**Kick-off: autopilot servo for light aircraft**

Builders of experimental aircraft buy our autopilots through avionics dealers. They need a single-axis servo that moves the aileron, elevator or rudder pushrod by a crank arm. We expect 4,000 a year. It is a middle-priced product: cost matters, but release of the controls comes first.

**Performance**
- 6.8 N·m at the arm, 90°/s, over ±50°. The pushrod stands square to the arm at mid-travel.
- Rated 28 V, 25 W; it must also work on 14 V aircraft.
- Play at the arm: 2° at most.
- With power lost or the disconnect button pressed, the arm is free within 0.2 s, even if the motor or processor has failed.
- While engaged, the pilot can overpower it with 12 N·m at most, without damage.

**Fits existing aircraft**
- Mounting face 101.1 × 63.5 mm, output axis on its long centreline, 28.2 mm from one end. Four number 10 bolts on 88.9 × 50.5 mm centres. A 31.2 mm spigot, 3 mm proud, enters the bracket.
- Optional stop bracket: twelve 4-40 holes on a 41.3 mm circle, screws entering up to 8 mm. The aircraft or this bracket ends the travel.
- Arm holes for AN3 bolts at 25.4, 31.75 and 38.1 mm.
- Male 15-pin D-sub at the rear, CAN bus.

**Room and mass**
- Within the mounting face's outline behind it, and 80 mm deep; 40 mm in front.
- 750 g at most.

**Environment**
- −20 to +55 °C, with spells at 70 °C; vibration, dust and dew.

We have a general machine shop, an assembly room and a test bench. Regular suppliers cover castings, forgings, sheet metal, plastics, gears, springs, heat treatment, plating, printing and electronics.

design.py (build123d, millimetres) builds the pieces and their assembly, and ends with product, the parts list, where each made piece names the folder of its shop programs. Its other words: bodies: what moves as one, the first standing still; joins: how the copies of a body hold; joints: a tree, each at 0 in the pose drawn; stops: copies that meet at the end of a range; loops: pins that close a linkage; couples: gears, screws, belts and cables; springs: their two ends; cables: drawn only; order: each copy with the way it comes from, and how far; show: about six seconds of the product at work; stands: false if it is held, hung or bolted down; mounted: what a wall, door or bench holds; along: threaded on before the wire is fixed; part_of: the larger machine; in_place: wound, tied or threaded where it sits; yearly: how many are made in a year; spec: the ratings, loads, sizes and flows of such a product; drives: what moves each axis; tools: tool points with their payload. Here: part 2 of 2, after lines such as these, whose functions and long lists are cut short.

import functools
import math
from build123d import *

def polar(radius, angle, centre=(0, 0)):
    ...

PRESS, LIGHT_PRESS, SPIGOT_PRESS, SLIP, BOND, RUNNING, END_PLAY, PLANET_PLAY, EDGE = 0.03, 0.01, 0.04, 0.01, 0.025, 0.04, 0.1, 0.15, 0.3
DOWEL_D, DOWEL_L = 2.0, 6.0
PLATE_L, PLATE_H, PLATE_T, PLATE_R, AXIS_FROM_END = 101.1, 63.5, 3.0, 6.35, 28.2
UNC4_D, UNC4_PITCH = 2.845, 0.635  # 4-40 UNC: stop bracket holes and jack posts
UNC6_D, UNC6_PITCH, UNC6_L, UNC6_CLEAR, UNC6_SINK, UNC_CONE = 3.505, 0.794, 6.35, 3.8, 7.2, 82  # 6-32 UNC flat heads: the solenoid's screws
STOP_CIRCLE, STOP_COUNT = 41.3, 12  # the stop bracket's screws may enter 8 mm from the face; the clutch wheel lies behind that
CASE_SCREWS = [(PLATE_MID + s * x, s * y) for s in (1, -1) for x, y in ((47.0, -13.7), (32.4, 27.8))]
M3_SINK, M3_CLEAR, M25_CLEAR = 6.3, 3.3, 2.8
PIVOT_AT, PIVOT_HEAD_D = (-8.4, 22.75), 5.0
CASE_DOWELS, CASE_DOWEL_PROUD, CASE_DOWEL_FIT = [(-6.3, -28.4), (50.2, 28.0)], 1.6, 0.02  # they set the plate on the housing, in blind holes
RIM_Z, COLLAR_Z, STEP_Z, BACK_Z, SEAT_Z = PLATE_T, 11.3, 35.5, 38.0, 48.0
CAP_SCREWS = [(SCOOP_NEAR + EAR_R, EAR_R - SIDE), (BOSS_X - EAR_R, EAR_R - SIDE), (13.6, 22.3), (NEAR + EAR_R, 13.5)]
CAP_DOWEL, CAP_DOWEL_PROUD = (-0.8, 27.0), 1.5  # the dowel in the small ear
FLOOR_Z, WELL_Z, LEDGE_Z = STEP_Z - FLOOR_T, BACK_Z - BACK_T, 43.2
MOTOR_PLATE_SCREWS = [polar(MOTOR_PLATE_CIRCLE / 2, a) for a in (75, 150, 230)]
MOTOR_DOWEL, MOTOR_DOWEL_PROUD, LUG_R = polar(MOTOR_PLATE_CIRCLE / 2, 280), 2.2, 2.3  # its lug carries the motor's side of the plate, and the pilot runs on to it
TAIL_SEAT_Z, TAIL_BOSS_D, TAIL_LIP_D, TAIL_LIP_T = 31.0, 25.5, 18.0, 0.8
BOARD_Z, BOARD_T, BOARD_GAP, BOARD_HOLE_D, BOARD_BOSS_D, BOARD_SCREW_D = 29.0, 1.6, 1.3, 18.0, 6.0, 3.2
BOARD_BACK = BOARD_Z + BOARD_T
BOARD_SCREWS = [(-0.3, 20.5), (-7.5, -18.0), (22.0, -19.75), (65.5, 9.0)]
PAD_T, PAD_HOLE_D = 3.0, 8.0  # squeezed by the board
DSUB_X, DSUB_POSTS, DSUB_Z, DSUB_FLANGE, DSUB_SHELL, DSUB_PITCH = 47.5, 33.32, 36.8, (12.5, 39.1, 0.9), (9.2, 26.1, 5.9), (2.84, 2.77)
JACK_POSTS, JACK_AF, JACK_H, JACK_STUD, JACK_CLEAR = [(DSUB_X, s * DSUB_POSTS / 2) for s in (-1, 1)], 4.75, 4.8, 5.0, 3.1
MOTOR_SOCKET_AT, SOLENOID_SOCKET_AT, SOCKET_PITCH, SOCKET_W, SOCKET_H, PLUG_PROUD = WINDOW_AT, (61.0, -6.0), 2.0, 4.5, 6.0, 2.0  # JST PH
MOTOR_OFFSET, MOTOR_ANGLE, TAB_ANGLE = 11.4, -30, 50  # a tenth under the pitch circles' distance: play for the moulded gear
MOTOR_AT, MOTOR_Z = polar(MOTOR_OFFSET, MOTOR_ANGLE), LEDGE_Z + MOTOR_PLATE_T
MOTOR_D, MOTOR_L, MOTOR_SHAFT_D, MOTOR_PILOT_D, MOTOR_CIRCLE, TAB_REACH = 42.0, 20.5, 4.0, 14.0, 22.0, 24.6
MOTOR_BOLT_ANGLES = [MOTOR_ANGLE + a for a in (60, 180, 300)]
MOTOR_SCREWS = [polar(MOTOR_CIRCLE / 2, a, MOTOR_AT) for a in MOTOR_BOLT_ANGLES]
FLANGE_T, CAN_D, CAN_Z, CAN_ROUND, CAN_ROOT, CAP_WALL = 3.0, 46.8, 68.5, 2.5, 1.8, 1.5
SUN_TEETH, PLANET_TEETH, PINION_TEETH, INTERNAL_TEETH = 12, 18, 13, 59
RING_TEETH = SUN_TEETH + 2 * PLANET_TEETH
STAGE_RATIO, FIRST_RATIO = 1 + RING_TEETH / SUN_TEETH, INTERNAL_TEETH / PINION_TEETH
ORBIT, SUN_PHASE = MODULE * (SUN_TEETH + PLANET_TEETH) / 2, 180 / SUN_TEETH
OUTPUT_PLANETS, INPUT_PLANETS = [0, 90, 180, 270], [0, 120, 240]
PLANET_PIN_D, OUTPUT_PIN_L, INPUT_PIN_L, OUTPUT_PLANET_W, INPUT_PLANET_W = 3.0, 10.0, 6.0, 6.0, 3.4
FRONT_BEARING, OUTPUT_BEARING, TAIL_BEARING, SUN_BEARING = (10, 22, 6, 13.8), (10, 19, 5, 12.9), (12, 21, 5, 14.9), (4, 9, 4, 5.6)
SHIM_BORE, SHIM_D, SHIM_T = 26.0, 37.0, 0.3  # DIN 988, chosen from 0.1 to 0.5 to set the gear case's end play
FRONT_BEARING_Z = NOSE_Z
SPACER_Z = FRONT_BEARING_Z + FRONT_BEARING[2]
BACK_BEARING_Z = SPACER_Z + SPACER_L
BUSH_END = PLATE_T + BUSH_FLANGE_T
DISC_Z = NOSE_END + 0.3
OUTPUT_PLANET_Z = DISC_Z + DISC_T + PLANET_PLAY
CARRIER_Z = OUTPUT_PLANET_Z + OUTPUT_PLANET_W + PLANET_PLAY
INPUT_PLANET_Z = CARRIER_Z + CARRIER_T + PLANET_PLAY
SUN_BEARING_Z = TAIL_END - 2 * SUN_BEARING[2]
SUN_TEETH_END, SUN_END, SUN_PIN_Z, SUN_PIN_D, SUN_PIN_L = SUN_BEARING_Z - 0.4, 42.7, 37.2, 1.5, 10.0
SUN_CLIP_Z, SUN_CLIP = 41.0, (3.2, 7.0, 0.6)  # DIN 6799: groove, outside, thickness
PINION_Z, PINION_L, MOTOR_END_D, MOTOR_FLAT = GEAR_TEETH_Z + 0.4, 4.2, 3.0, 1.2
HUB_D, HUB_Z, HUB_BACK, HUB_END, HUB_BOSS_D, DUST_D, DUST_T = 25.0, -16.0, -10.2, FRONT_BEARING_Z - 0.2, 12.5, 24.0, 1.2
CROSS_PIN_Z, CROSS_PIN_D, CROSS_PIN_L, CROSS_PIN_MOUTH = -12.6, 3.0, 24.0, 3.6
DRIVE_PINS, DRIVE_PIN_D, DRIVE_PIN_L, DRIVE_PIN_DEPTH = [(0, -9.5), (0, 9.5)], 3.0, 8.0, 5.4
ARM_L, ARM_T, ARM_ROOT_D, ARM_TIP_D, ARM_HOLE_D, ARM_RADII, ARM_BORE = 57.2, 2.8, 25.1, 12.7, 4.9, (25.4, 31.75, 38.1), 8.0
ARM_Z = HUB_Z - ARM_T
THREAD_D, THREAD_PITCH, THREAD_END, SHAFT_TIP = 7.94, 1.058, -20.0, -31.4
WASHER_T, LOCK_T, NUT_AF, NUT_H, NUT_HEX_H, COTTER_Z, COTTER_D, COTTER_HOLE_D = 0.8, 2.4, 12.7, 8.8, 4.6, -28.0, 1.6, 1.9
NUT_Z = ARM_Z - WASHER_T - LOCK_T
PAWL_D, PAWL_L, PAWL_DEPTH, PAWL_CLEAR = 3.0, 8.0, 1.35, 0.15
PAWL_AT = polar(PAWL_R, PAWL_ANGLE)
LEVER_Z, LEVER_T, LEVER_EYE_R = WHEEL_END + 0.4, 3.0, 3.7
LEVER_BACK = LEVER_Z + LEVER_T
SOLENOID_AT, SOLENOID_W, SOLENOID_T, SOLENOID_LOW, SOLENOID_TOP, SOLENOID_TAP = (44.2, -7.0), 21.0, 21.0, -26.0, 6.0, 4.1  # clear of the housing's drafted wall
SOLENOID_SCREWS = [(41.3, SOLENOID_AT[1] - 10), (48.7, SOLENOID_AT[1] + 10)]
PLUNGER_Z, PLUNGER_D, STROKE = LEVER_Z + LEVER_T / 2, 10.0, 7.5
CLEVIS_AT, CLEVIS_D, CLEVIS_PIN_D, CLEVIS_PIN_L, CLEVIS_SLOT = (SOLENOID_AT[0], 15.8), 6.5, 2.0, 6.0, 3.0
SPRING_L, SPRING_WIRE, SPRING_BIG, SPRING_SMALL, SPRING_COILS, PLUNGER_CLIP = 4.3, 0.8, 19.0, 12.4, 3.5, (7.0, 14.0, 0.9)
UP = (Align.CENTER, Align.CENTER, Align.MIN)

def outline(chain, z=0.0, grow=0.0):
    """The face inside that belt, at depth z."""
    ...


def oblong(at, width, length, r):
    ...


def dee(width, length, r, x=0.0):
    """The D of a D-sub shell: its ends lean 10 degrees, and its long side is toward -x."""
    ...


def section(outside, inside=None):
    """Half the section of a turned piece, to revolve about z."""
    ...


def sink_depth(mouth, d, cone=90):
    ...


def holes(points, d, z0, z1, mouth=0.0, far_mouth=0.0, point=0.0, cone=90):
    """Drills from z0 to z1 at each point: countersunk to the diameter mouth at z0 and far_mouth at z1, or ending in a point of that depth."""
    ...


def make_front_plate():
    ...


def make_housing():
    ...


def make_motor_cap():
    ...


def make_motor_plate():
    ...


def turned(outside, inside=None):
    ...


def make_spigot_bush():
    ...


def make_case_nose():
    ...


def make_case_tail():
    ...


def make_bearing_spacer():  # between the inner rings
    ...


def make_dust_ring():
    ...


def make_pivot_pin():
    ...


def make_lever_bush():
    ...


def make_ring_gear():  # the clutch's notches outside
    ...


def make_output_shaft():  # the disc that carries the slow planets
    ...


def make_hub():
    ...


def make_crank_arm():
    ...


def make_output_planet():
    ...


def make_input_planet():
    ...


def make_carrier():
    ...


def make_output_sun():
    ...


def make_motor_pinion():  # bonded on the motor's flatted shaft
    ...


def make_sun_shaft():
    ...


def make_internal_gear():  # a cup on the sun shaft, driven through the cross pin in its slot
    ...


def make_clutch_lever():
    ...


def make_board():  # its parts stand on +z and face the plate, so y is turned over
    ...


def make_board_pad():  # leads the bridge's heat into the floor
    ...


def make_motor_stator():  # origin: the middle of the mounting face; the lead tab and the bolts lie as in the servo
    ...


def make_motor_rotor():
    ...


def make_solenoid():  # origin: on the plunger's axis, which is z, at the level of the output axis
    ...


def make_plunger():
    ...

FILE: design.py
def make_return_spring():  # conical, drawn at its fitted length, with half a turn flat at each end
    turns, wire = SPRING_COILS + 1, SPRING_WIRE / 2
    share = lambda t: min(max((t - 0.5) / SPRING_COILS, 0), 1)
    point = lambda t: Vector(*polar((SPRING_BIG + (SPRING_SMALL - SPRING_BIG) * t / turns) / 2 - wire, 360 * t), wire + (SPRING_L - SPRING_WIRE) * share(t))
    path = Edge.make_spline([point(k / 16) for k in range(round(16 * turns) + 1)])
    with BuildPart() as spring:
        with BuildSketch(Plane(path @ 0, z_dir=path % 0)):
            Circle(wire)
        sweep(path=path)
    return spring.part


def make_bearing_inner(bore, outside, width, ring):
    return turned([(ring, 0), (ring, width)], [(bore, 0, 0.2), (bore, width, 0.2)])


def make_bearing_outer(bore, outside, width, ring):
    return turned([(outside, 0, EDGE), (outside, width, EDGE)], [(ring + 0.1, 0), (ring + 0.1, width)])


def make_dowel(d, length):
    return turned([(d, 0, d / 10), (d, length, d / 10)])


def make_spring_pin(d, length):  # as it sits in its hole, with the slit shut
    return turned([(d, 0, d / 15), (d, length, d / 15)], [(0.6 * d, 0), (0.6 * d, length)])


def cross_recess(top, width, depth):
    wing = Face(Wire.make_polygon([(-width / 2, 0, top), (-width / 8, 0, top - depth), (width / 8, 0, top - depth), (width / 2, 0, top)]))
    for turn in (0, 90):
        extrude(wing.rotate(Axis.Z, turn), amount=width / 9, both=True, mode=Mode.SUBTRACT)


def make_sunk_screw(d, length, head, sink, cone=90):  # its cone would be as wide as the countersink at z = 0
    with BuildPart() as screw:
        revolve(section([(d, -length, EDGE), (d, -sink_depth(sink, d, cone)), (head, -sink_depth(sink, head, cone)), (head, -0.05)]), Axis.Z)
        cross_recess(-0.05, 1.05 * d, 0.6 * d)
    return screw.part


def make_pan_screw(d, length, head, height):  # ISO 7045
    with BuildPart() as screw:
        revolve(section([(d, -length, EDGE), (d, 0), (head, 0), (head, height)]), Axis.Z)
        fillet(screw.faces().sort_by(Axis.Z)[-1].edges(), 0.5 * height)
        cross_recess(height, d, 0.55 * d)
    return screw.part


def make_e_clip(groove, outside, thickness):  # DIN 6799; it opens toward +x
    with BuildPart() as clip:
        with BuildSketch():
            Circle(outside / 2)
            Circle(groove / 2, mode=Mode.SUBTRACT)
            Polygon((0, -0.41 * groove), (0.35 * groove, -0.41 * groove), (outside, -0.7 * groove), (outside, 0.7 * groove), (0.35 * groove, 0.41 * groove), (0, 0.41 * groove), align=None, mode=Mode.SUBTRACT)
        extrude(amount=thickness)
    return clip.part


def make_shim():
    return turned([(SHIM_D, 0), (SHIM_D, SHIM_T)], [(SHIM_BORE, 0), (SHIM_BORE, SHIM_T)])


def make_flat_washer():
    return turned([(14.3, 0), (14.3, WASHER_T)], [(8.3, 0), (8.3, WASHER_T)])


def make_lock_washer():
    with BuildPart() as washer:
        revolve(section([(14.8, 0, 0.5), (14.8, LOCK_T, 0.5)], [(8.1, 0), (8.1, LOCK_T)]), Axis.Z)
        with Locations((-5.7, -0.5, LOCK_T / 2)):
            Box(6, 0.7, 2 * LOCK_T, rotation=(15, 0, 0), mode=Mode.SUBTRACT)
    return washer.part


def make_castle_nut():  # stands on z = 0, crown up
    with BuildPart() as nut:
        with BuildSketch(Plane.XZ):
            with BuildLine():
                Polyline((NUT_AF / 2 - 0.1, NUT_HEX_H + 0.6), (NUT_AF * 0.59, NUT_HEX_H - 1.6), (NUT_AF * 0.59, 0.6), (NUT_AF / 2, 0), (THREAD_D / 2, 0), (THREAD_D / 2, NUT_H), (THREAD_D / 2 + 0.7, NUT_H))
                RadiusArc((THREAD_D / 2 + 0.7, NUT_H), (NUT_AF / 2 - 0.1, NUT_HEX_H + 0.6), 5.0)
            make_face()
        revolve(axis=Axis.Z)
        with BuildSketch():
            RegularPolygon(NUT_AF / 2, 6, major_radius=False, rotation=30)
        extrude(amount=NUT_H, mode=Mode.INTERSECT)
        for turn in (0, 60, 120):
            with Locations((0, 0, NUT_HEX_H)):
                Box(2 * NUT_AF, 2.0, NUT_H, rotation=(0, 0, turn), align=UP, mode=Mode.SUBTRACT)
    return nut.part


def make_cotter_pin():  # along x, as opened: one leg is bent over the end of the shaft, toward -z
    wire, edge, over = COTTER_D / 2, THREAD_D / 2 + 0.1, COTTER_Z - SHAFT_TIP + 0.1
    with BuildPart() as pin:
        with Locations((1.6, 0, 0)):
            Cylinder(wire, 2 * edge + 4.4, rotation=(0, 90, 0))
        with Locations((edge + 5.2, 0, 0)):
            Torus(1.4, wire + 0.05, rotation=(90, 0, 0))
        with BuildLine(Plane.XZ) as leg:
            FilletPolyline((-edge + 0.5, -0.2), (-edge - 0.55, -0.2), (-edge - 0.55, -over + 0.6), (-edge + 0.7, -over - 0.55), (1.0, -over - 0.55), radius=0.7)
        with BuildSketch(Plane(leg.line @ 0, z_dir=leg.line % 0)):
            Circle(0.5)
        sweep(path=leg.line)
        with Locations((-edge - 1.5, 0, 0.25)):
            Cylinder(0.5, 3.0, rotation=(0, 90, 0))
    return pin.part


DSUB_PINS = [(-DSUB_PITCH[0] / 2, (k - 3.5) * DSUB_PITCH[1]) for k in range(8)] + [(DSUB_PITCH[0] / 2, (k - 3) * DSUB_PITCH[1]) for k in range(7)]


def make_connector():  # origin: the middle of the flange's face; its tails end on the board
    width, length, height = DSUB_SHELL
    stand = DSUB_Z - BOARD_BACK
    with BuildPart() as plug:
        extrude(outline(oblong((0, 0), *DSUB_FLANGE[:2], 1.2)), amount=DSUB_FLANGE[2], dir=(0, 0, -1))
        extrude(outline(dee(width, length, 2.8)), amount=height, dir=(0, 0, 1))
        extrude(outline(dee(width, length, 2.8), grow=-0.45), amount=height, dir=(0, 0, 1), mode=Mode.SUBTRACT)
        extrude(outline(dee(width, length, 2.8), grow=0.5), amount=stand, dir=(0, 0, -1))
        with Locations(*[(0, y, -stand) for _, y in JACK_POSTS]):
            Cylinder(2.8, stand, align=UP)
        holes([(0, y) for _, y in JACK_POSTS], UNC4_D, 0, -stand + 0.8)
        with Locations(*DSUB_PINS):
            Cylinder(0.5, height - 0.7, align=UP)
    return plug.part


def make_jack_post():  # origin: the face that bears on the housing
    with BuildPart() as post:
        with BuildSketch():
            RegularPolygon(JACK_AF / 2, 6, major_radius=False)
        extrude(amount=JACK_H)
        revolve(section([(UNC4_D, -JACK_STUD, EDGE), (UNC4_D, 0)]), Axis.Z)
        holes([(0, 0)], UNC4_D, JACK_H, 1.0, mouth=UNC4_D + 0.5)
    return post.part


def make_socket(ways):  # stands on z = 0, its row of pins along y, a key slot in one wall
    length = SOCKET_PITCH * (ways - 1)
    with BuildPart() as socket:
        Box(SOCKET_W, length + 3.9, SOCKET_H, align=UP)
        with Locations((0, 0, 1.5)):
            Box(SOCKET_W - 1.0, length + 2.9, SOCKET_H, align=UP, mode=Mode.SUBTRACT)
        with Locations((SOCKET_W / 2, 0, 1.5)):
            Box(2, length + 0.1, SOCKET_H, align=UP, mode=Mode.SUBTRACT)
    return socket.part


def make_plug(ways):  # drawn on its socket's origin
    length = SOCKET_PITCH * (ways - 1)
    with BuildPart() as plug:
        with Locations((0, 0, 1.5)):
            Box(SOCKET_W - 1.0, length + 2.9 + PRESS, SOCKET_H - 1.5, align=UP)
        with Locations((SOCKET_W / 2 - 0.5, 0, 1.5)):
            Box(1, length, SOCKET_H - 1.5, align=UP)
        with Locations((0, 0, SOCKET_H)):
            Box(SOCKET_W, length + 3.9, PLUG_PROUD, align=UP)
    return plug.part


FACE = Location(Plane.YZ.shift_origin((0, 0, PLATE_H / 2)))


def at(xy=(0, 0), z=0.0, turn=0.0):
    return FACE * Pos(*xy, z) * Rot(0, 0, turn)


def facing_front(xy=(0, 0), z=0.0, turn=0.0):
    return at(xy, z, turn) * Rot(180, 0, 0)


def spot(xy, z):
    return [z, xy[0], xy[1] + PLATE_H / 2]


UPRIGHT = at((SOLENOID_AT[0], 0), PLUNGER_Z) * Rot(-90, 0, 0)

if __name__ == "__main__":
    case_screw, cap_screw = make_sunk_screw(3, 8, 5.6, M3_SINK), make_pan_screw(3, 8, 5.6, 2.4)
    output_planet, input_planet, output_pin, input_pin = make_output_planet(), make_input_planet(), make_dowel(PLANET_PIN_D, OUTPUT_PIN_L), make_dowel(PLANET_PIN_D, INPUT_PIN_L)
    sun_inner, sun_outer, dowel = make_bearing_inner(*SUN_BEARING), make_bearing_outer(*SUN_BEARING), make_dowel(DOWEL_D + LIGHT_PRESS, DOWEL_L)
    solenoid_screw, motor_screw = make_sunk_screw(UNC6_D, UNC6_L, 6.7, UNC6_SINK, UNC_CONE), make_sunk_screw(3, 6, 5.6, M3_SINK)
    board_screw, motor_plate_screw = make_pan_screw(3, 6, 5.6, 2.4), make_pan_screw(2.5, 6, 5.0, 2.1)
    drive_pin, jack_post = make_dowel(DRIVE_PIN_D, DRIVE_PIN_L), make_jack_post()
    assembly = Compound(children=[
        at() * make_front_plate(),  # Front plate-1
        at() * make_housing(),  # Housing-1
        at() * make_motor_cap(),  # Motor cap-1
        at(z=LEDGE_Z) * make_motor_plate(),  # Motor plate-1
        at() * make_spigot_bush(),  # Spigot bush-1
        at() * make_case_nose(),  # Case nose-1
        at() * make_ring_gear(),  # Ring gear-1
        at() * make_case_tail(),  # Case tail-1
        at(z=SPACER_Z) * make_bearing_spacer(),  # Bearing spacer-1
        at() * make_output_shaft(),  # Output shaft-1
        at() * make_hub(),  # Hub-1
        at(z=HUB_BACK) * make_dust_ring(),  # Dust ring-1
        at(z=ARM_Z) * make_crank_arm(),  # Crank arm-1
        *[at(polar(ORBIT, a), OUTPUT_PLANET_Z, a) * output_planet for a in OUTPUT_PLANETS],  # Output planet
        *[at(polar(ORBIT, a), INPUT_PLANET_Z, a) * input_planet for a in INPUT_PLANETS],  # Input planet
        at(z=CARRIER_Z) * make_carrier(),  # Carrier-1
        at(z=OUTPUT_PLANET_Z, turn=SUN_PHASE) * make_output_sun(),  # Output sun-1
        at(turn=SUN_PHASE) * make_sun_shaft(),  # Sun shaft-1
        at(turn=MOTOR_ANGLE) * make_internal_gear(),  # Internal gear-1
        at(MOTOR_AT, PINION_Z, MOTOR_ANGLE) * make_motor_pinion(),  # Motor pinion-1
        at(z=LEVER_Z) * make_clutch_lever(),  # Clutch lever-1
        at(PIVOT_AT) * make_lever_bush(),  # Lever bush-1
        at(PIVOT_AT) * make_pivot_pin(),  # Pivot pin-1
        facing_front(z=BOARD_BACK) * make_board(),  # Board-1
        at(z=FLOOR_Z - PAD_T) * make_board_pad(),  # Board pad-1
        at(MOTOR_AT, MOTOR_Z) * make_motor_stator(),  # Motor stator-1
        at(MOTOR_AT, MOTOR_Z, MOTOR_ANGLE) * make_motor_rotor(),  # Motor rotor-1
        UPRIGHT * make_solenoid(),  # Solenoid-1
        UPRIGHT * make_plunger(),  # Plunger-1
        UPRIGHT * Pos(0, 0, SOLENOID_TOP) * make_return_spring(),  # Return spring-1
        UPRIGHT * Pos(0, 0, SOLENOID_TOP + SPRING_L) * make_e_clip(*PLUNGER_CLIP),  # Plunger clip-1
        at(CLEVIS_AT, PLUNGER_Z - CLEVIS_PIN_L / 2) * make_dowel(CLEVIS_PIN_D, CLEVIS_PIN_L),  # Clevis pin-1
        at(PAWL_AT, LEVER_BACK - PAWL_L) * make_dowel(PAWL_D, PAWL_L),  # Pawl pin-1
        at(z=BUSH_END) * make_shim(),  # Shim-1
        at(z=FRONT_BEARING_Z) * make_bearing_inner(*FRONT_BEARING),  # Front bearing inner-1
        at(z=FRONT_BEARING_Z) * make_bearing_outer(*FRONT_BEARING),  # Front bearing outer-1
        at(z=BACK_BEARING_Z) * make_bearing_inner(*OUTPUT_BEARING),  # Output bearing inner-1
        at(z=BACK_BEARING_Z) * make_bearing_outer(*OUTPUT_BEARING),  # Output bearing outer-1
        *[at(z=SUN_BEARING_Z + k * SUN_BEARING[2]) * sun_inner for k in range(2)],  # Sun bearing inner
        *[at(z=SUN_BEARING_Z + k * SUN_BEARING[2]) * sun_outer for k in range(2)],  # Sun bearing outer
        at(z=TAIL_SEAT_Z) * make_bearing_inner(*TAIL_BEARING),  # Tail bearing inner-1
        at(z=TAIL_SEAT_Z) * make_bearing_outer(*TAIL_BEARING),  # Tail bearing outer-1
        *[at(polar(ORBIT, a), DISC_Z) * output_pin for a in OUTPUT_PLANETS],  # Output planet pin
        *[at(polar(ORBIT, a), CARRIER_Z) * input_pin for a in INPUT_PLANETS],  # Input planet pin
        at(z=SUN_PIN_Z, turn=SUN_PHASE) * Rot(0, 90, 0) * Pos(0, 0, -SUN_PIN_L / 2) * make_dowel(SUN_PIN_D, SUN_PIN_L),  # Gear pin-1
        at(z=SUN_CLIP_Z + END_PLAY / 2) * make_e_clip(*SUN_CLIP),  # Gear clip-1
        at(z=CROSS_PIN_Z) * Rot(0, 90, 0) * Pos(0, 0, -CROSS_PIN_L / 2) * make_spring_pin(CROSS_PIN_D, CROSS_PIN_L),  # Hub pin-1
        *[at(xy, HUB_Z + DRIVE_PIN_DEPTH - DRIVE_PIN_L) * drive_pin for xy in DRIVE_PINS],  # Drive pin
        at(z=ARM_Z - WASHER_T) * make_flat_washer(),  # Flat washer-1
        at(z=NUT_Z) * make_lock_washer(),  # Lock washer-1
        facing_front(z=NUT_Z) * make_castle_nut(),  # Castle nut-1
        at(z=COTTER_Z) * make_cotter_pin(),  # Cotter pin-1
        at(CAP_DOWEL, SEAT_Z + CAP_DOWEL_PROUD - DOWEL_L) * dowel,  # Cap dowel-1
        at(MOTOR_DOWEL, LEDGE_Z + MOTOR_DOWEL_PROUD - DOWEL_L) * dowel,  # Motor dowel-1
        *[at(xy, RIM_Z - CASE_DOWEL_PROUD) * dowel for xy in CASE_DOWELS],  # Case dowel
        *[facing_front(xy, 0, 20) * case_screw for xy in CASE_SCREWS],  # Case screw
        *[facing_front(xy) * solenoid_screw for xy in SOLENOID_SCREWS],  # Solenoid screw
        *[facing_front(xy, LEDGE_Z) * motor_screw for xy in MOTOR_SCREWS],  # Motor screw
        *[facing_front(xy, BOARD_Z) * board_screw for xy in BOARD_SCREWS],  # Board screw
        *[at(xy, MOTOR_Z) * motor_plate_screw for xy in MOTOR_PLATE_SCREWS],  # Motor plate screw
        *[at(xy, SEAT_Z + FLANGE_T) * cap_screw for xy in CAP_SCREWS],  # Cap screw
        at((DSUB_X, 0), DSUB_Z) * make_connector(),  # Connector-1
        *[at(xy, BACK_Z) * jack_post for xy in JACK_POSTS],  # Jack post
        at(MOTOR_SOCKET_AT, BOARD_BACK) * make_socket(8),  # Motor socket-1
        at(MOTOR_SOCKET_AT, BOARD_BACK) * make_plug(8),  # Motor plug-1
        facing_front(SOLENOID_SOCKET_AT, BOARD_Z) * make_socket(2),  # Solenoid socket-1
        facing_front(SOLENOID_SOCKET_AT, BOARD_Z) * make_plug(2),  # Solenoid plug-1
    ])


def copies(name, count):
    return [f"{name}-{k + 1}" for k in range(count)]


def made(name, material, finish, **more):
    return {name: {"folder": name.lower().replace(" ", "_"), "material": material, "finish": finish, **more}}


def thread(male, d, pitch, start, end):
    return {"male": male, "d": d, "pitch": pitch, "from": list(start), "to": list(end)}


def sunk_screw(name, d, pitch, length, sink, cone=90):
    return {"bought": f"{name} countersunk screw, cross recess, stainless", "material": "stainless steel 304", "finish": "#8a8580 steel",
            "threads": [thread(True, d, pitch, (0, 0, -sink_depth(sink, d, cone)), (0, 0, -length))]}


def put(names, way=None, travel=40):
    return {"put": [names] if isinstance(names, str) else names, **({"from": way, "travel": travel} if way else {})}


def bearing(name, k):
    return [f"{name} bearing inner-{k}", f"{name} bearing outer-{k}"]


def lead(finish, *way):
    return {"d": 1.6, "finish": finish, "through": [["frame", spot((x, y), z), [dz, dx, dy]] for (x, y, z), (dx, dy, dz) in way]}


def hinge(name, on, xy, z, **more):
    return {"name": name, "type": "hinge", "on": on, "moves": name, "at": spot(xy, z), "axis": BEHIND, **more}


BEHIND, AHEAD, ABOVE, BESIDE = [1, 0, 0], [-1, 0, 0], [0, 0, 1], [0, -1, 0]
TRAVEL, TORQUE = 50, 6.8  # the controller limits the torque; 0.09 N m x 113.5 gives 7.1 even at 70% efficiency
HOLD = 40  # the seated solenoid's pull at its regulated current, hot or cold
MOTOR = "flat brushless DC motor 42 x 21, 28 V 30 W, 0.09 N m at 1.5 A, with Hall sensors"
SOLENOID = ("box-frame pull solenoid 21 x 21 x 32 with captive plunger, 5 ohm class H (180 C) coil and 172 C thermal fuse, "
            f"1 A continuous on a metal plate (8 W hot), {HOLD} N seated at 1 A; pulsed at 2 A, 5 N at its 7.5 mm stroke")
SLOW_PLANETS = [(f"output planet {k + 1}", f"Output planet-{k + 1}", polar(ORBIT, a)) for k, a in enumerate(OUTPUT_PLANETS)]
FAST_PLANETS = [(f"input planet {k + 1}", f"Input planet-{k + 1}", polar(ORBIT, a)) for k, a in enumerate(INPUT_PLANETS)]
TAB_END = [polar(side, TAB_ANGLE + 90, polar(TAB_REACH - 1.7, TAB_ANGLE, MOTOR_AT)) for side in (-1.6, 1.6)]
# The ways of the leads, as (point, heading)
PHASE_LOOP = [((27.5, -2.5, 44.5), (3, -10, -1)), ((29, -17, 38), (4, -11, 1)), ((24.5, -25, 41.5), (-5, 0, 3)), ((22, -18.5, 47.5), (10, 16, 3)), ((30, -6.5, 42), (-1, 11, -2)), ((26.5, 6, 44), (-1, 9, 2))]
SENSOR_LOOP = [((25.5, -11.5, 44.5), (0, -5, -2)), ((27, -18, 39.5), (2, -6, -3)), ((22, -26.5, 40), (-12, -1, 7)), ((20.5, -17.5, 48.5), (7, 9, 0)), ((27.5, -4, 48), (-5, 14, 0)), ((23.5, 7, 44), (-1, 7, 0))]
SOLENOID_LOOP = [((60.5, -0.5, 9.5), (0, 3, -1)), ((59, 6, 7.5), (0, 7, -2)), ((65, 11, 6), (7, -1, 0)), ((69.5, 6, 7.5), (0, -11, 4)), ((68.5, 0, 8), (-1, -7, 0)), ((61, -6.5, 14.5), (-6, 5, 20))]
MOTOR_LEADS = [("red plastic", 4.5, PHASE_LOOP, TAB_END[0]), ("grey plastic", -3.5, SENSOR_LOOP, TAB_END[1])]

product = {
    "name": "Smart autopilot servo with crank arm",
    "yearly": 4000,
    "pieces": {
        **made("Front plate", "aluminium 6061-T6", "aluminium"),
        **made("Housing", "aluminium A380", "#2b2a2c paint"),
        **made("Motor cap", "aluminium A380", "aluminium"),
        **made("Motor plate", "aluminium 6061-T6", "aluminium"),
        **made("Spigot bush", "phosphor bronze", "bronze"),
        **made("Case nose", "stainless steel 303", "stainless steel"),
        **made("Ring gear", "alloy steel 42CrMo4", "blackened steel"),
        **made("Case tail", "stainless steel 303", "stainless steel"),
        **made("Bearing spacer", "aluminium 6061-T6", "aluminium"),
        **made("Output shaft", "stainless steel 420", "stainless steel", threads=[thread(True, THREAD_D, THREAD_PITCH, (0, 0, SHAFT_TIP), (0, 0, THREAD_END))]),
        **made("Hub", "aluminium 7075-T6", "aluminium"),
        **made("Dust ring", "acetal (POM)", "black plastic"),
        **made("Crank arm", "aluminium 6061-T6", "aluminium"),
        **made("Output planet", "sintered steel", "steel"),
        **made("Input planet", "sintered steel", "steel"),
        **made("Carrier", "alloy steel 42CrMo4", "steel"),
        **made("Output sun", "case-hardening steel 16MnCr5", "steel"),
        **made("Sun shaft", "case-hardening steel 16MnCr5", "steel"),
        **made("Internal gear", "acetal (POM)", "white plastic"),
        **made("Motor pinion", "stainless steel 303", "stainless steel"),
        **made("Clutch lever", "alloy steel 42CrMo4", "#2f4f8f steel"),
        **made("Lever bush", "phosphor bronze", "bronze"),
        **made("Pivot pin", "stainless steel 420", "stainless steel"),
        **made("Board", "FR4", "#1f6b35 plastic"),
        **made("Board pad", "silicone", "#5f9a96 rubber"),  # a soft, filled, sulphur-free gap pad
        "Motor stator": {"bought": MOTOR, "material": "steel", "finish": "steel", "grams": 68,
                         "threads": [thread(False, 3, 0.5, (*polar(MOTOR_CIRCLE / 2, a), 0), (*polar(MOTOR_CIRCLE / 2, a), 4.6)) for a in MOTOR_BOLT_ANGLES]},
        "Motor rotor": {"bought": MOTOR, "material": "steel", "finish": "blackened steel", "grams": 42},
        "Solenoid": {"bought": SOLENOID, "material": "steel", "finish": "zinc steel", "grams": 76,
                     "threads": [thread(False, UNC6_D, UNC6_PITCH, (x - SOLENOID_AT[0], SOLENOID_T / 2, y), (x - SOLENOID_AT[0], SOLENOID_T / 2 - SOLENOID_TAP, y)) for x, y in SOLENOID_SCREWS]},
        "Plunger": {"bought": SOLENOID, "material": "steel", "finish": "steel", "grams": 16},
        "Return spring": {"bought": "conical compression spring 19/12.4 x 0.8, 3.5 coils, free length 17.5, 0.29 N/mm", "material": "stainless spring steel 301", "finish": "stainless steel"},
        "Shim": {"bought": "shim washer DIN 988 26x37x0.3", "material": "spring steel", "finish": "steel"},
        "Plunger clip": {"bought": "DIN6799 7"},
        "Gear clip": {"bought": "DIN6799 3.2"},
        "Clevis pin": {"bought": "ISO2338 2x6"},
        "Pawl pin": {"bought": "hardened stainless dowel pin ISO 8734 3x8 C1, 52 HRC, with bonded MoS2 film outside the lever", "material": "stainless steel 420", "finish": "stainless steel"},
        "Output planet pin": {"bought": "hardened dowel pin ISO 8734 3x10, 60 HRC", "material": "bearing steel 100Cr6", "finish": "steel"},
        "Input planet pin": {"bought": "hardened dowel pin 3 m6 x 6, 60 HRC", "material": "bearing steel 100Cr6", "finish": "steel"},
        "Drive pin": {"bought": "ISO2338 3x8"},
        **{f"{name} dowel": {"bought": "ISO2338 2x6"} for name in ("Cap", "Motor", "Case")},
        "Gear pin": {"bought": "grooved pin ISO 8742 1.5x10, solid, grooved only in its middle third", "material": "steel", "finish": "blackened steel"},
        "Hub pin": {"bought": "spring pin ISO 8752 3x24", "material": "spring steel", "finish": "blackened steel"},
        **{f"{name} bearing {ring}": {"bought": f"full-complement ball bearing {number}, sealed, static rating {rating} N", "material": "bearing steel 100Cr6", "finish": "steel"}
           for name, number, rating in (("Front", 6900, 1950), ("Output", 6800, 1400)) for ring in ("inner", "outer")},
        **{f"{name} bearing {ring}": {"bought": f"BEARING {number}"} for name, number in (("Sun", 684), ("Tail", 6801)) for ring in ("inner", "outer")},
        "Flat washer": {"bought": "flat washer AN960-516L", "material": "steel", "finish": "brass"},
        "Lock washer": {"bought": "split lock washer 5/16 heavy", "material": "stainless spring steel 301", "finish": "stainless steel"},
        "Castle nut": {"bought": "self-locking castle nut MS17825-5, 5/16-24, yellow cadmium", "material": "steel", "finish": "brass",
                       "threads": [thread(False, THREAD_D, THREAD_PITCH, (0, 0, 0), (0, 0, NUT_H))]},
        "Cotter pin": {"bought": "cotter pin MS24665 1/16 x 3/4", "material": "steel", "finish": "brass"},
        "Case screw": sunk_screw("ISO 7046 M3x8", 3, 0.5, 8, M3_SINK),  # all screws and the jack posts go in with thread locker
        "Solenoid screw": sunk_screw("ASME B18.6.3 6-32 x 1/4, 82 degree", UNC6_D, UNC6_PITCH, UNC6_L, UNC6_SINK, UNC_CONE),
        "Motor screw": sunk_screw("ISO 7046 M3x6", 3, 0.5, 6, M3_SINK),
        "Board screw": {"bought": "ISO7045 M3x6"},
        "Motor plate screw": {"bought": "ISO7045 M2.5x6"},
        "Cap screw": {"bought": "ISO7045 M3x8"},
        "Connector": {"bought": "D-sub DA-15 plug, straight, for boards, 5 A, with 4-40 inserts", "material": "steel", "finish": "nickel", "grams": 9,
                      "threads": [thread(False, UNC4_D, UNC4_PITCH, (0, y, 0), (0, y, BOARD_BACK - DSUB_Z + 0.8)) for _, y in JACK_POSTS]},
        "Jack post": {"bought": "D-sub jack post 4-40 x 5", "material": "brass C360", "finish": "nickel", "threads": [thread(True, UNC4_D, UNC4_PITCH, (0, 0, 0), (0, 0, -JACK_STUD))]},
        **{f"{name} {half}": {"bought": f"JST PH {ways}-way keyed {half}, 2 A", "material": "PA6", "finish": "white plastic"} for name, ways in (("Motor", 8), ("Solenoid", 2)) for half in ("socket", "plug")},
    },

    "bodies": {
        "frame": ["Front plate-1", "Housing-1"],
        "gear case": ["Case nose-1", "Ring gear-1", "Case tail-1", "Front bearing outer-1", "Output bearing outer-1", *copies("Sun bearing outer", 2), "Tail bearing inner-1"],
        "output": ["Output shaft-1", "Hub-1", "Dust ring-1", "Crank arm-1", "Hub pin-1", *copies("Drive pin", 2), *copies("Output planet pin", 4),
                   "Front bearing inner-1", "Bearing spacer-1", "Output bearing inner-1", "Flat washer-1", "Lock washer-1", "Castle nut-1", "Cotter pin-1"],
        "carrier": ["Carrier-1", "Output sun-1", *copies("Input planet pin", 3)],
        "sun shaft": ["Sun shaft-1", "Internal gear-1", "Gear pin-1", "Gear clip-1", *copies("Sun bearing inner", 2)],
        "rotor": ["Motor rotor-1", "Motor pinion-1"],
        **{name: [copy] for name, copy, _ in SLOW_PLANETS + FAST_PLANETS},
        "lever": ["Clutch lever-1", "Lever bush-1", "Pawl pin-1"],
        "plunger": ["Plunger-1", "Plunger clip-1", "Clevis pin-1"],
    },
    "joins": [
        *[[a, b, "press"] for a, b in (
            ("Spigot bush-1", "Front plate-1"), ("Pivot pin-1", "Front plate-1"), ("Cap dowel-1", "Housing-1"), ("Motor dowel-1", "Housing-1"),
            ("Case nose-1", "Ring gear-1"), ("Case tail-1", "Ring gear-1"), ("Output sun-1", "Carrier-1"),
            ("Hub pin-1", "Hub-1"), ("Hub pin-1", "Output shaft-1"), ("Dust ring-1", "Hub-1"), ("Gear pin-1", "Sun shaft-1"), ("Internal gear-1", "Sun shaft-1"),
            ("Lever bush-1", "Clutch lever-1"), ("Pawl pin-1", "Clutch lever-1"), ("Clevis pin-1", "Plunger-1"))],
        *[[f"{name} plug-1", f"{name} socket-1", "press"] for name in ("Motor", "Solenoid")],  # held by their contacts and friction lock
        *[[copy, seat, "press"] for name, count, seat in (
            ("Front bearing inner", 1, "Output shaft-1"), ("Output bearing inner", 1, "Output shaft-1"), ("Output planet pin", 4, "Output shaft-1"),
            ("Input planet pin", 3, "Carrier-1"), ("Drive pin", 2, "Hub-1"), ("Case dowel", 2, "Housing-1")) for copy in copies(name, count)],
        *[[copy, seat, "glue"] for name, count, seat in (  # retaining compound; pressed on both rings, the thin bearings would lose their play
            ("Front bearing outer", 1, "Case nose-1"), ("Output bearing outer", 1, "Case nose-1"), ("Sun bearing outer", 2, "Case tail-1"), ("Sun bearing inner", 2, "Sun shaft-1"),
            ("Tail bearing outer", 1, "Housing-1"), ("Motor pinion", 1, "Motor rotor-1")) for copy in copies(name, count)],
        *[[copy, "Board-1", "solder"] for copy in ("Connector-1", "Motor socket-1", "Solenoid socket-1")],
    ],
    "joints": [
        # Released, the case is the third member of a differential: it turns 25/24 of the arm's angle while sun shaft and rotor stand
        hinge("gear case", "frame", (0, 0), 0, after={"plunger": STROKE}, holds_by=["Pawl pin-1", "Ring gear-1"]),
        hinge("output", "gear case", (0, 0), SPACER_Z, range=[-TRAVEL, TRAVEL]),  # the servo itself turns all round: stop bracket and aircraft end its travel
        hinge("carrier", "gear case", (0, 0), CARRIER_Z),
        hinge("sun shaft", "gear case", (0, 0), TAIL_SEAT_Z),
        hinge("rotor", "frame", MOTOR_AT, MOTOR_Z),
        *[hinge(name, "output", xy, OUTPUT_PLANET_Z + OUTPUT_PLANET_W / 2) for name, _, xy in SLOW_PLANETS],
        *[hinge(name, "carrier", xy, INPUT_PLANET_Z + INPUT_PLANET_W / 2) for name, _, xy in FAST_PLANETS],
        {"name": "plunger", "type": "slide", "on": "frame", "moves": "plunger", "at": spot((SOLENOID_AT[0], 0), PLUNGER_Z), "axis": ABOVE, "range": [0, STROKE]},
        hinge("lever", "frame", PIVOT_AT, PLUNGER_Z),
    ],
    "stops": [{"joint": "plunger", "at": end, "between": ["Plunger-1", "Solenoid-1"]} for end in (0, STROKE)],
    "loops": [{"between": ["lever", "plunger"], "type": "slot", "at": spot(CLEVIS_AT, PLUNGER_Z), "axis": BEHIND, "along": [0, 1, 0]}],
    "couples": [
        {"follows": "carrier", "drive": "output", "ratio": STAGE_RATIO, "between": ["Output sun-1", "Output planet-1"]},
        {"follows": "sun shaft", "drive": "carrier", "ratio": STAGE_RATIO, "between": ["Sun shaft-1", "Input planet-1"]},
        {"follows": "rotor", "drive": "sun shaft", "ratio": FIRST_RATIO, "between": ["Motor pinion-1", "Internal gear-1"]},
        *[{"follows": name, "drive": drive, "ratio": -RING_TEETH / PLANET_TEETH, "between": [copy, "Ring gear-1"]}
          for planets, drive in ((SLOW_PLANETS, "output"), (FAST_PLANETS, "carrier")) for name, copy, _ in planets],
    ],
    "springs": [{"copy": "Return spring-1", "from": ["frame", spot((SOLENOID_AT[0], SOLENOID_TOP), PLUNGER_Z)], "to": ["plunger", spot((SOLENOID_AT[0], SOLENOID_TOP + SPRING_L), PLUNGER_Z)]}],
    "drives": [
        {"joint": "output", "by": ["Motor stator-1", "Motor rotor-1"], "rated": TORQUE, "peak": TORQUE, "speed": 90, "brake": False},
        # The plunger's rating holds where it works, seated. At full stroke the pulse gives 5 N (4 with a hot coil on 14 V), against the spring's 1.7
        {"joint": "plunger", "by": ["Solenoid-1", "Plunger-1"], "rated": HOLD, "peak": HOLD, "speed": 80, "brake": False},
    ],
    "tools": [{"on": "Crank arm-1", "at": spot((0, ARM_RADII[-1]), ARM_Z + ARM_T / 2), "payload_kg": 18}],  # no weight, but the pushrod's 178 N
    # Rails: aircraft bus, 14 or 28 V, 1.8 A and 1 A of trim, on pins 10 and 9 of the connector J1, through fuse, diode and surge clamp;
    #   5 V 0.25 A from the step-down converter U2, for CAN, Hall sensors, gates, relay and the regulator U12; 3.3 V 0.1 A from U12, for processor and amplifiers.
    # Motor: three-phase bridge U5 on the bus, 1.5 A at full torque, by the phase lead to J2 pins 1 to 3; Hall sensors by the sensor lead to J2 pins 4 to 8.
    # Torque: a shunt and a two-way amplifier in each phase (U3, U10, U11), so driving and braking are both seen; any two give the torque and the third checks them.
    # Processor U1, watchdog U7, CAN transceiver U4 on J1 pins 1 and 2, behind the TVS array D7. Trim motor (in the aircraft): bridge U6 and relay K1, on J1 pins 13 and 14.
    # Solenoid: from the bus through its own fuse F2, by its lead to J3, then through Q1, Q3 and a shunt in series. Q1 chops to a measured 2 A to pull in and 1 A to hold.
    #   The current's slope falls when the plunger seats; until then the pull-in stays on and the motor inches the free gear case, so that the pawl finds a notch.
    # Disconnect button (on the stick): J1 pin 15; without the processor it cuts the bridge and Q3 through the gate U8, and Q1 through U9.
    # Each lead has a loop, so that it can be plugged in with the motor or the front plate held aside.
    "cables": [
        *[lead(colour, ((MOTOR_SOCKET_AT[0], y, BOARD_BACK + SOCKET_H + PLUG_PROUD), (0, 0, 1)), *loop, ((*end, MOTOR_Z + 4.2), (0, 0, 1))) for colour, y, loop, end in MOTOR_LEADS],
        lead("black plastic", ((SOLENOID_AT[0] + SOLENOID_W / 2 - 1, SOLENOID_SOCKET_AT[1], PLUNGER_Z), (1, 0, 0)), *SOLENOID_LOOP, ((*SOLENOID_SOCKET_AT, BOARD_Z - SOCKET_H - PLUG_PROUD), (0, 0, 1))),
    ],
    "order": [
        {"group": "shaft", "steps": [put("Output shaft-1"), put(copies("Output planet pin", 4), BEHIND), put(bearing("Output", 1), AHEAD, 50), put("Bearing spacer-1", AHEAD, 50)]},
        {"group": "carrier", "steps": [put("Carrier-1"), put("Output sun-1", AHEAD), put(copies("Input planet pin", 3), BEHIND)]},
        {"group": "tail", "steps": [put("Case tail-1"), put(bearing("Sun", 1), BEHIND), put(bearing("Sun", 2), BEHIND), put("Sun shaft-1", AHEAD), put("Gear pin-1", [0, *polar(1, SUN_PHASE)])]},
        {"group": "gearhead", "steps": [  # filled with low-temperature grease before the tail shuts it
            put("Case nose-1"), put("Ring gear-1", BEHIND), put("@shaft", BEHIND, 70), put(bearing("Front", 1), AHEAD, 50),
            put(copies("Output planet", 4), BEHIND), put("@carrier", BEHIND), put(copies("Input planet", 3), BEHIND), put("@tail", BEHIND)]},
        {"group": "pawl", "steps": [put("Clutch lever-1"), put("Lever bush-1", AHEAD), put("Pawl pin-1", AHEAD)]},
        {"group": "clutch", "steps": [put(["Solenoid-1", "Plunger-1"]), put("Return spring-1", ABOVE), put("Plunger clip-1", BESIDE), put("@pawl", ABOVE), put("Clevis pin-1", BEHIND)]},
        {"group": "front", "steps": [  # the same grease goes on the spigot bush, the notches, the pawl and the pivot
            put("Front plate-1"), put("Spigot bush-1", BEHIND), put("Pivot pin-1", BEHIND), put("Shim-1", BEHIND), put("@gearhead", BEHIND, 60), put("@clutch", BEHIND, 60), put(copies("Solenoid screw", 2), AHEAD)]},
        {"group": "board", "steps": [put("Board-1"), put(["Connector-1", "Motor socket-1"], BEHIND), put("Solenoid socket-1", AHEAD)]},
        {"group": "motor", "steps": [put(["Motor stator-1", "Motor rotor-1"]), put("Motor pinion-1", AHEAD), put("Motor plate-1", AHEAD), put(copies("Motor screw", 3), AHEAD)]},
        {"group": "hub", "steps": [put("Hub-1"), put("Dust ring-1", BEHIND), put(copies("Drive pin", 2), AHEAD)]},
        put("Housing-1"), put(bearing("Tail", 1), AHEAD), put("Board pad-1", AHEAD), put("@board", AHEAD, 50), put(copies("Board screw", 4), AHEAD), put(copies("Jack post", 2), BEHIND),
        put(copies("Case dowel", 2), AHEAD), put("Solenoid plug-1", AHEAD), put("@front", AHEAD, 50), put(copies("Case screw", 4), AHEAD),
        put("Internal gear-1", BEHIND), {"put": ["Gear clip-1"], "path": [[0, -6, 0], [20, 0, 0]]}, put("Motor dowel-1", BEHIND), put("Motor plug-1", BEHIND), put("@motor", BEHIND), put(copies("Motor plate screw", 3), BEHIND),
        put("Cap dowel-1", BEHIND), put("Motor cap-1", BEHIND), put(copies("Cap screw", 4), BEHIND),
        put("@hub", AHEAD), put("Hub pin-1", BESIDE, 50), put("Crank arm-1", AHEAD), put("Flat washer-1", AHEAD), put("Lock washer-1", AHEAD),
        put("Castle nut-1", AHEAD),  # until the lock washer is flat, 2.2 N m at most, then back to the nearest slot
        {"put": ["Cotter pin-1"], "in_place": "opened"},
    ],
    "show": [{"move": {"output": TRAVEL}, "seconds": 1.2}, {"move": {"output": -TRAVEL}, "seconds": 2}, {"move": {"output": 0}, "seconds": 1},
             {"move": {"plunger": STROKE}, "seconds": 0.8}, {"move": {"plunger": 0}, "seconds": 0.8}],
    "stands": False,
    "mounted": ["Front plate-1"],
    "part_of": "aircraft flight control run",
    "spec": {"grams": 640, "size": [100, 102, None], "volts": 28, "watts": 25, "mates": [["Front plate-1", f"PCD {STOP_CIRCLE}"]],
             "loads": [{"joint": "output", "newton_metres": TORQUE},
                       {"on": "Crank arm-1", "newtons": round(1000 * TORQUE / ARM_RADII[-1]), "way": BESIDE, "at": spot((0, ARM_RADII[-1]), ARM_Z + ARM_T / 2)}]},
}
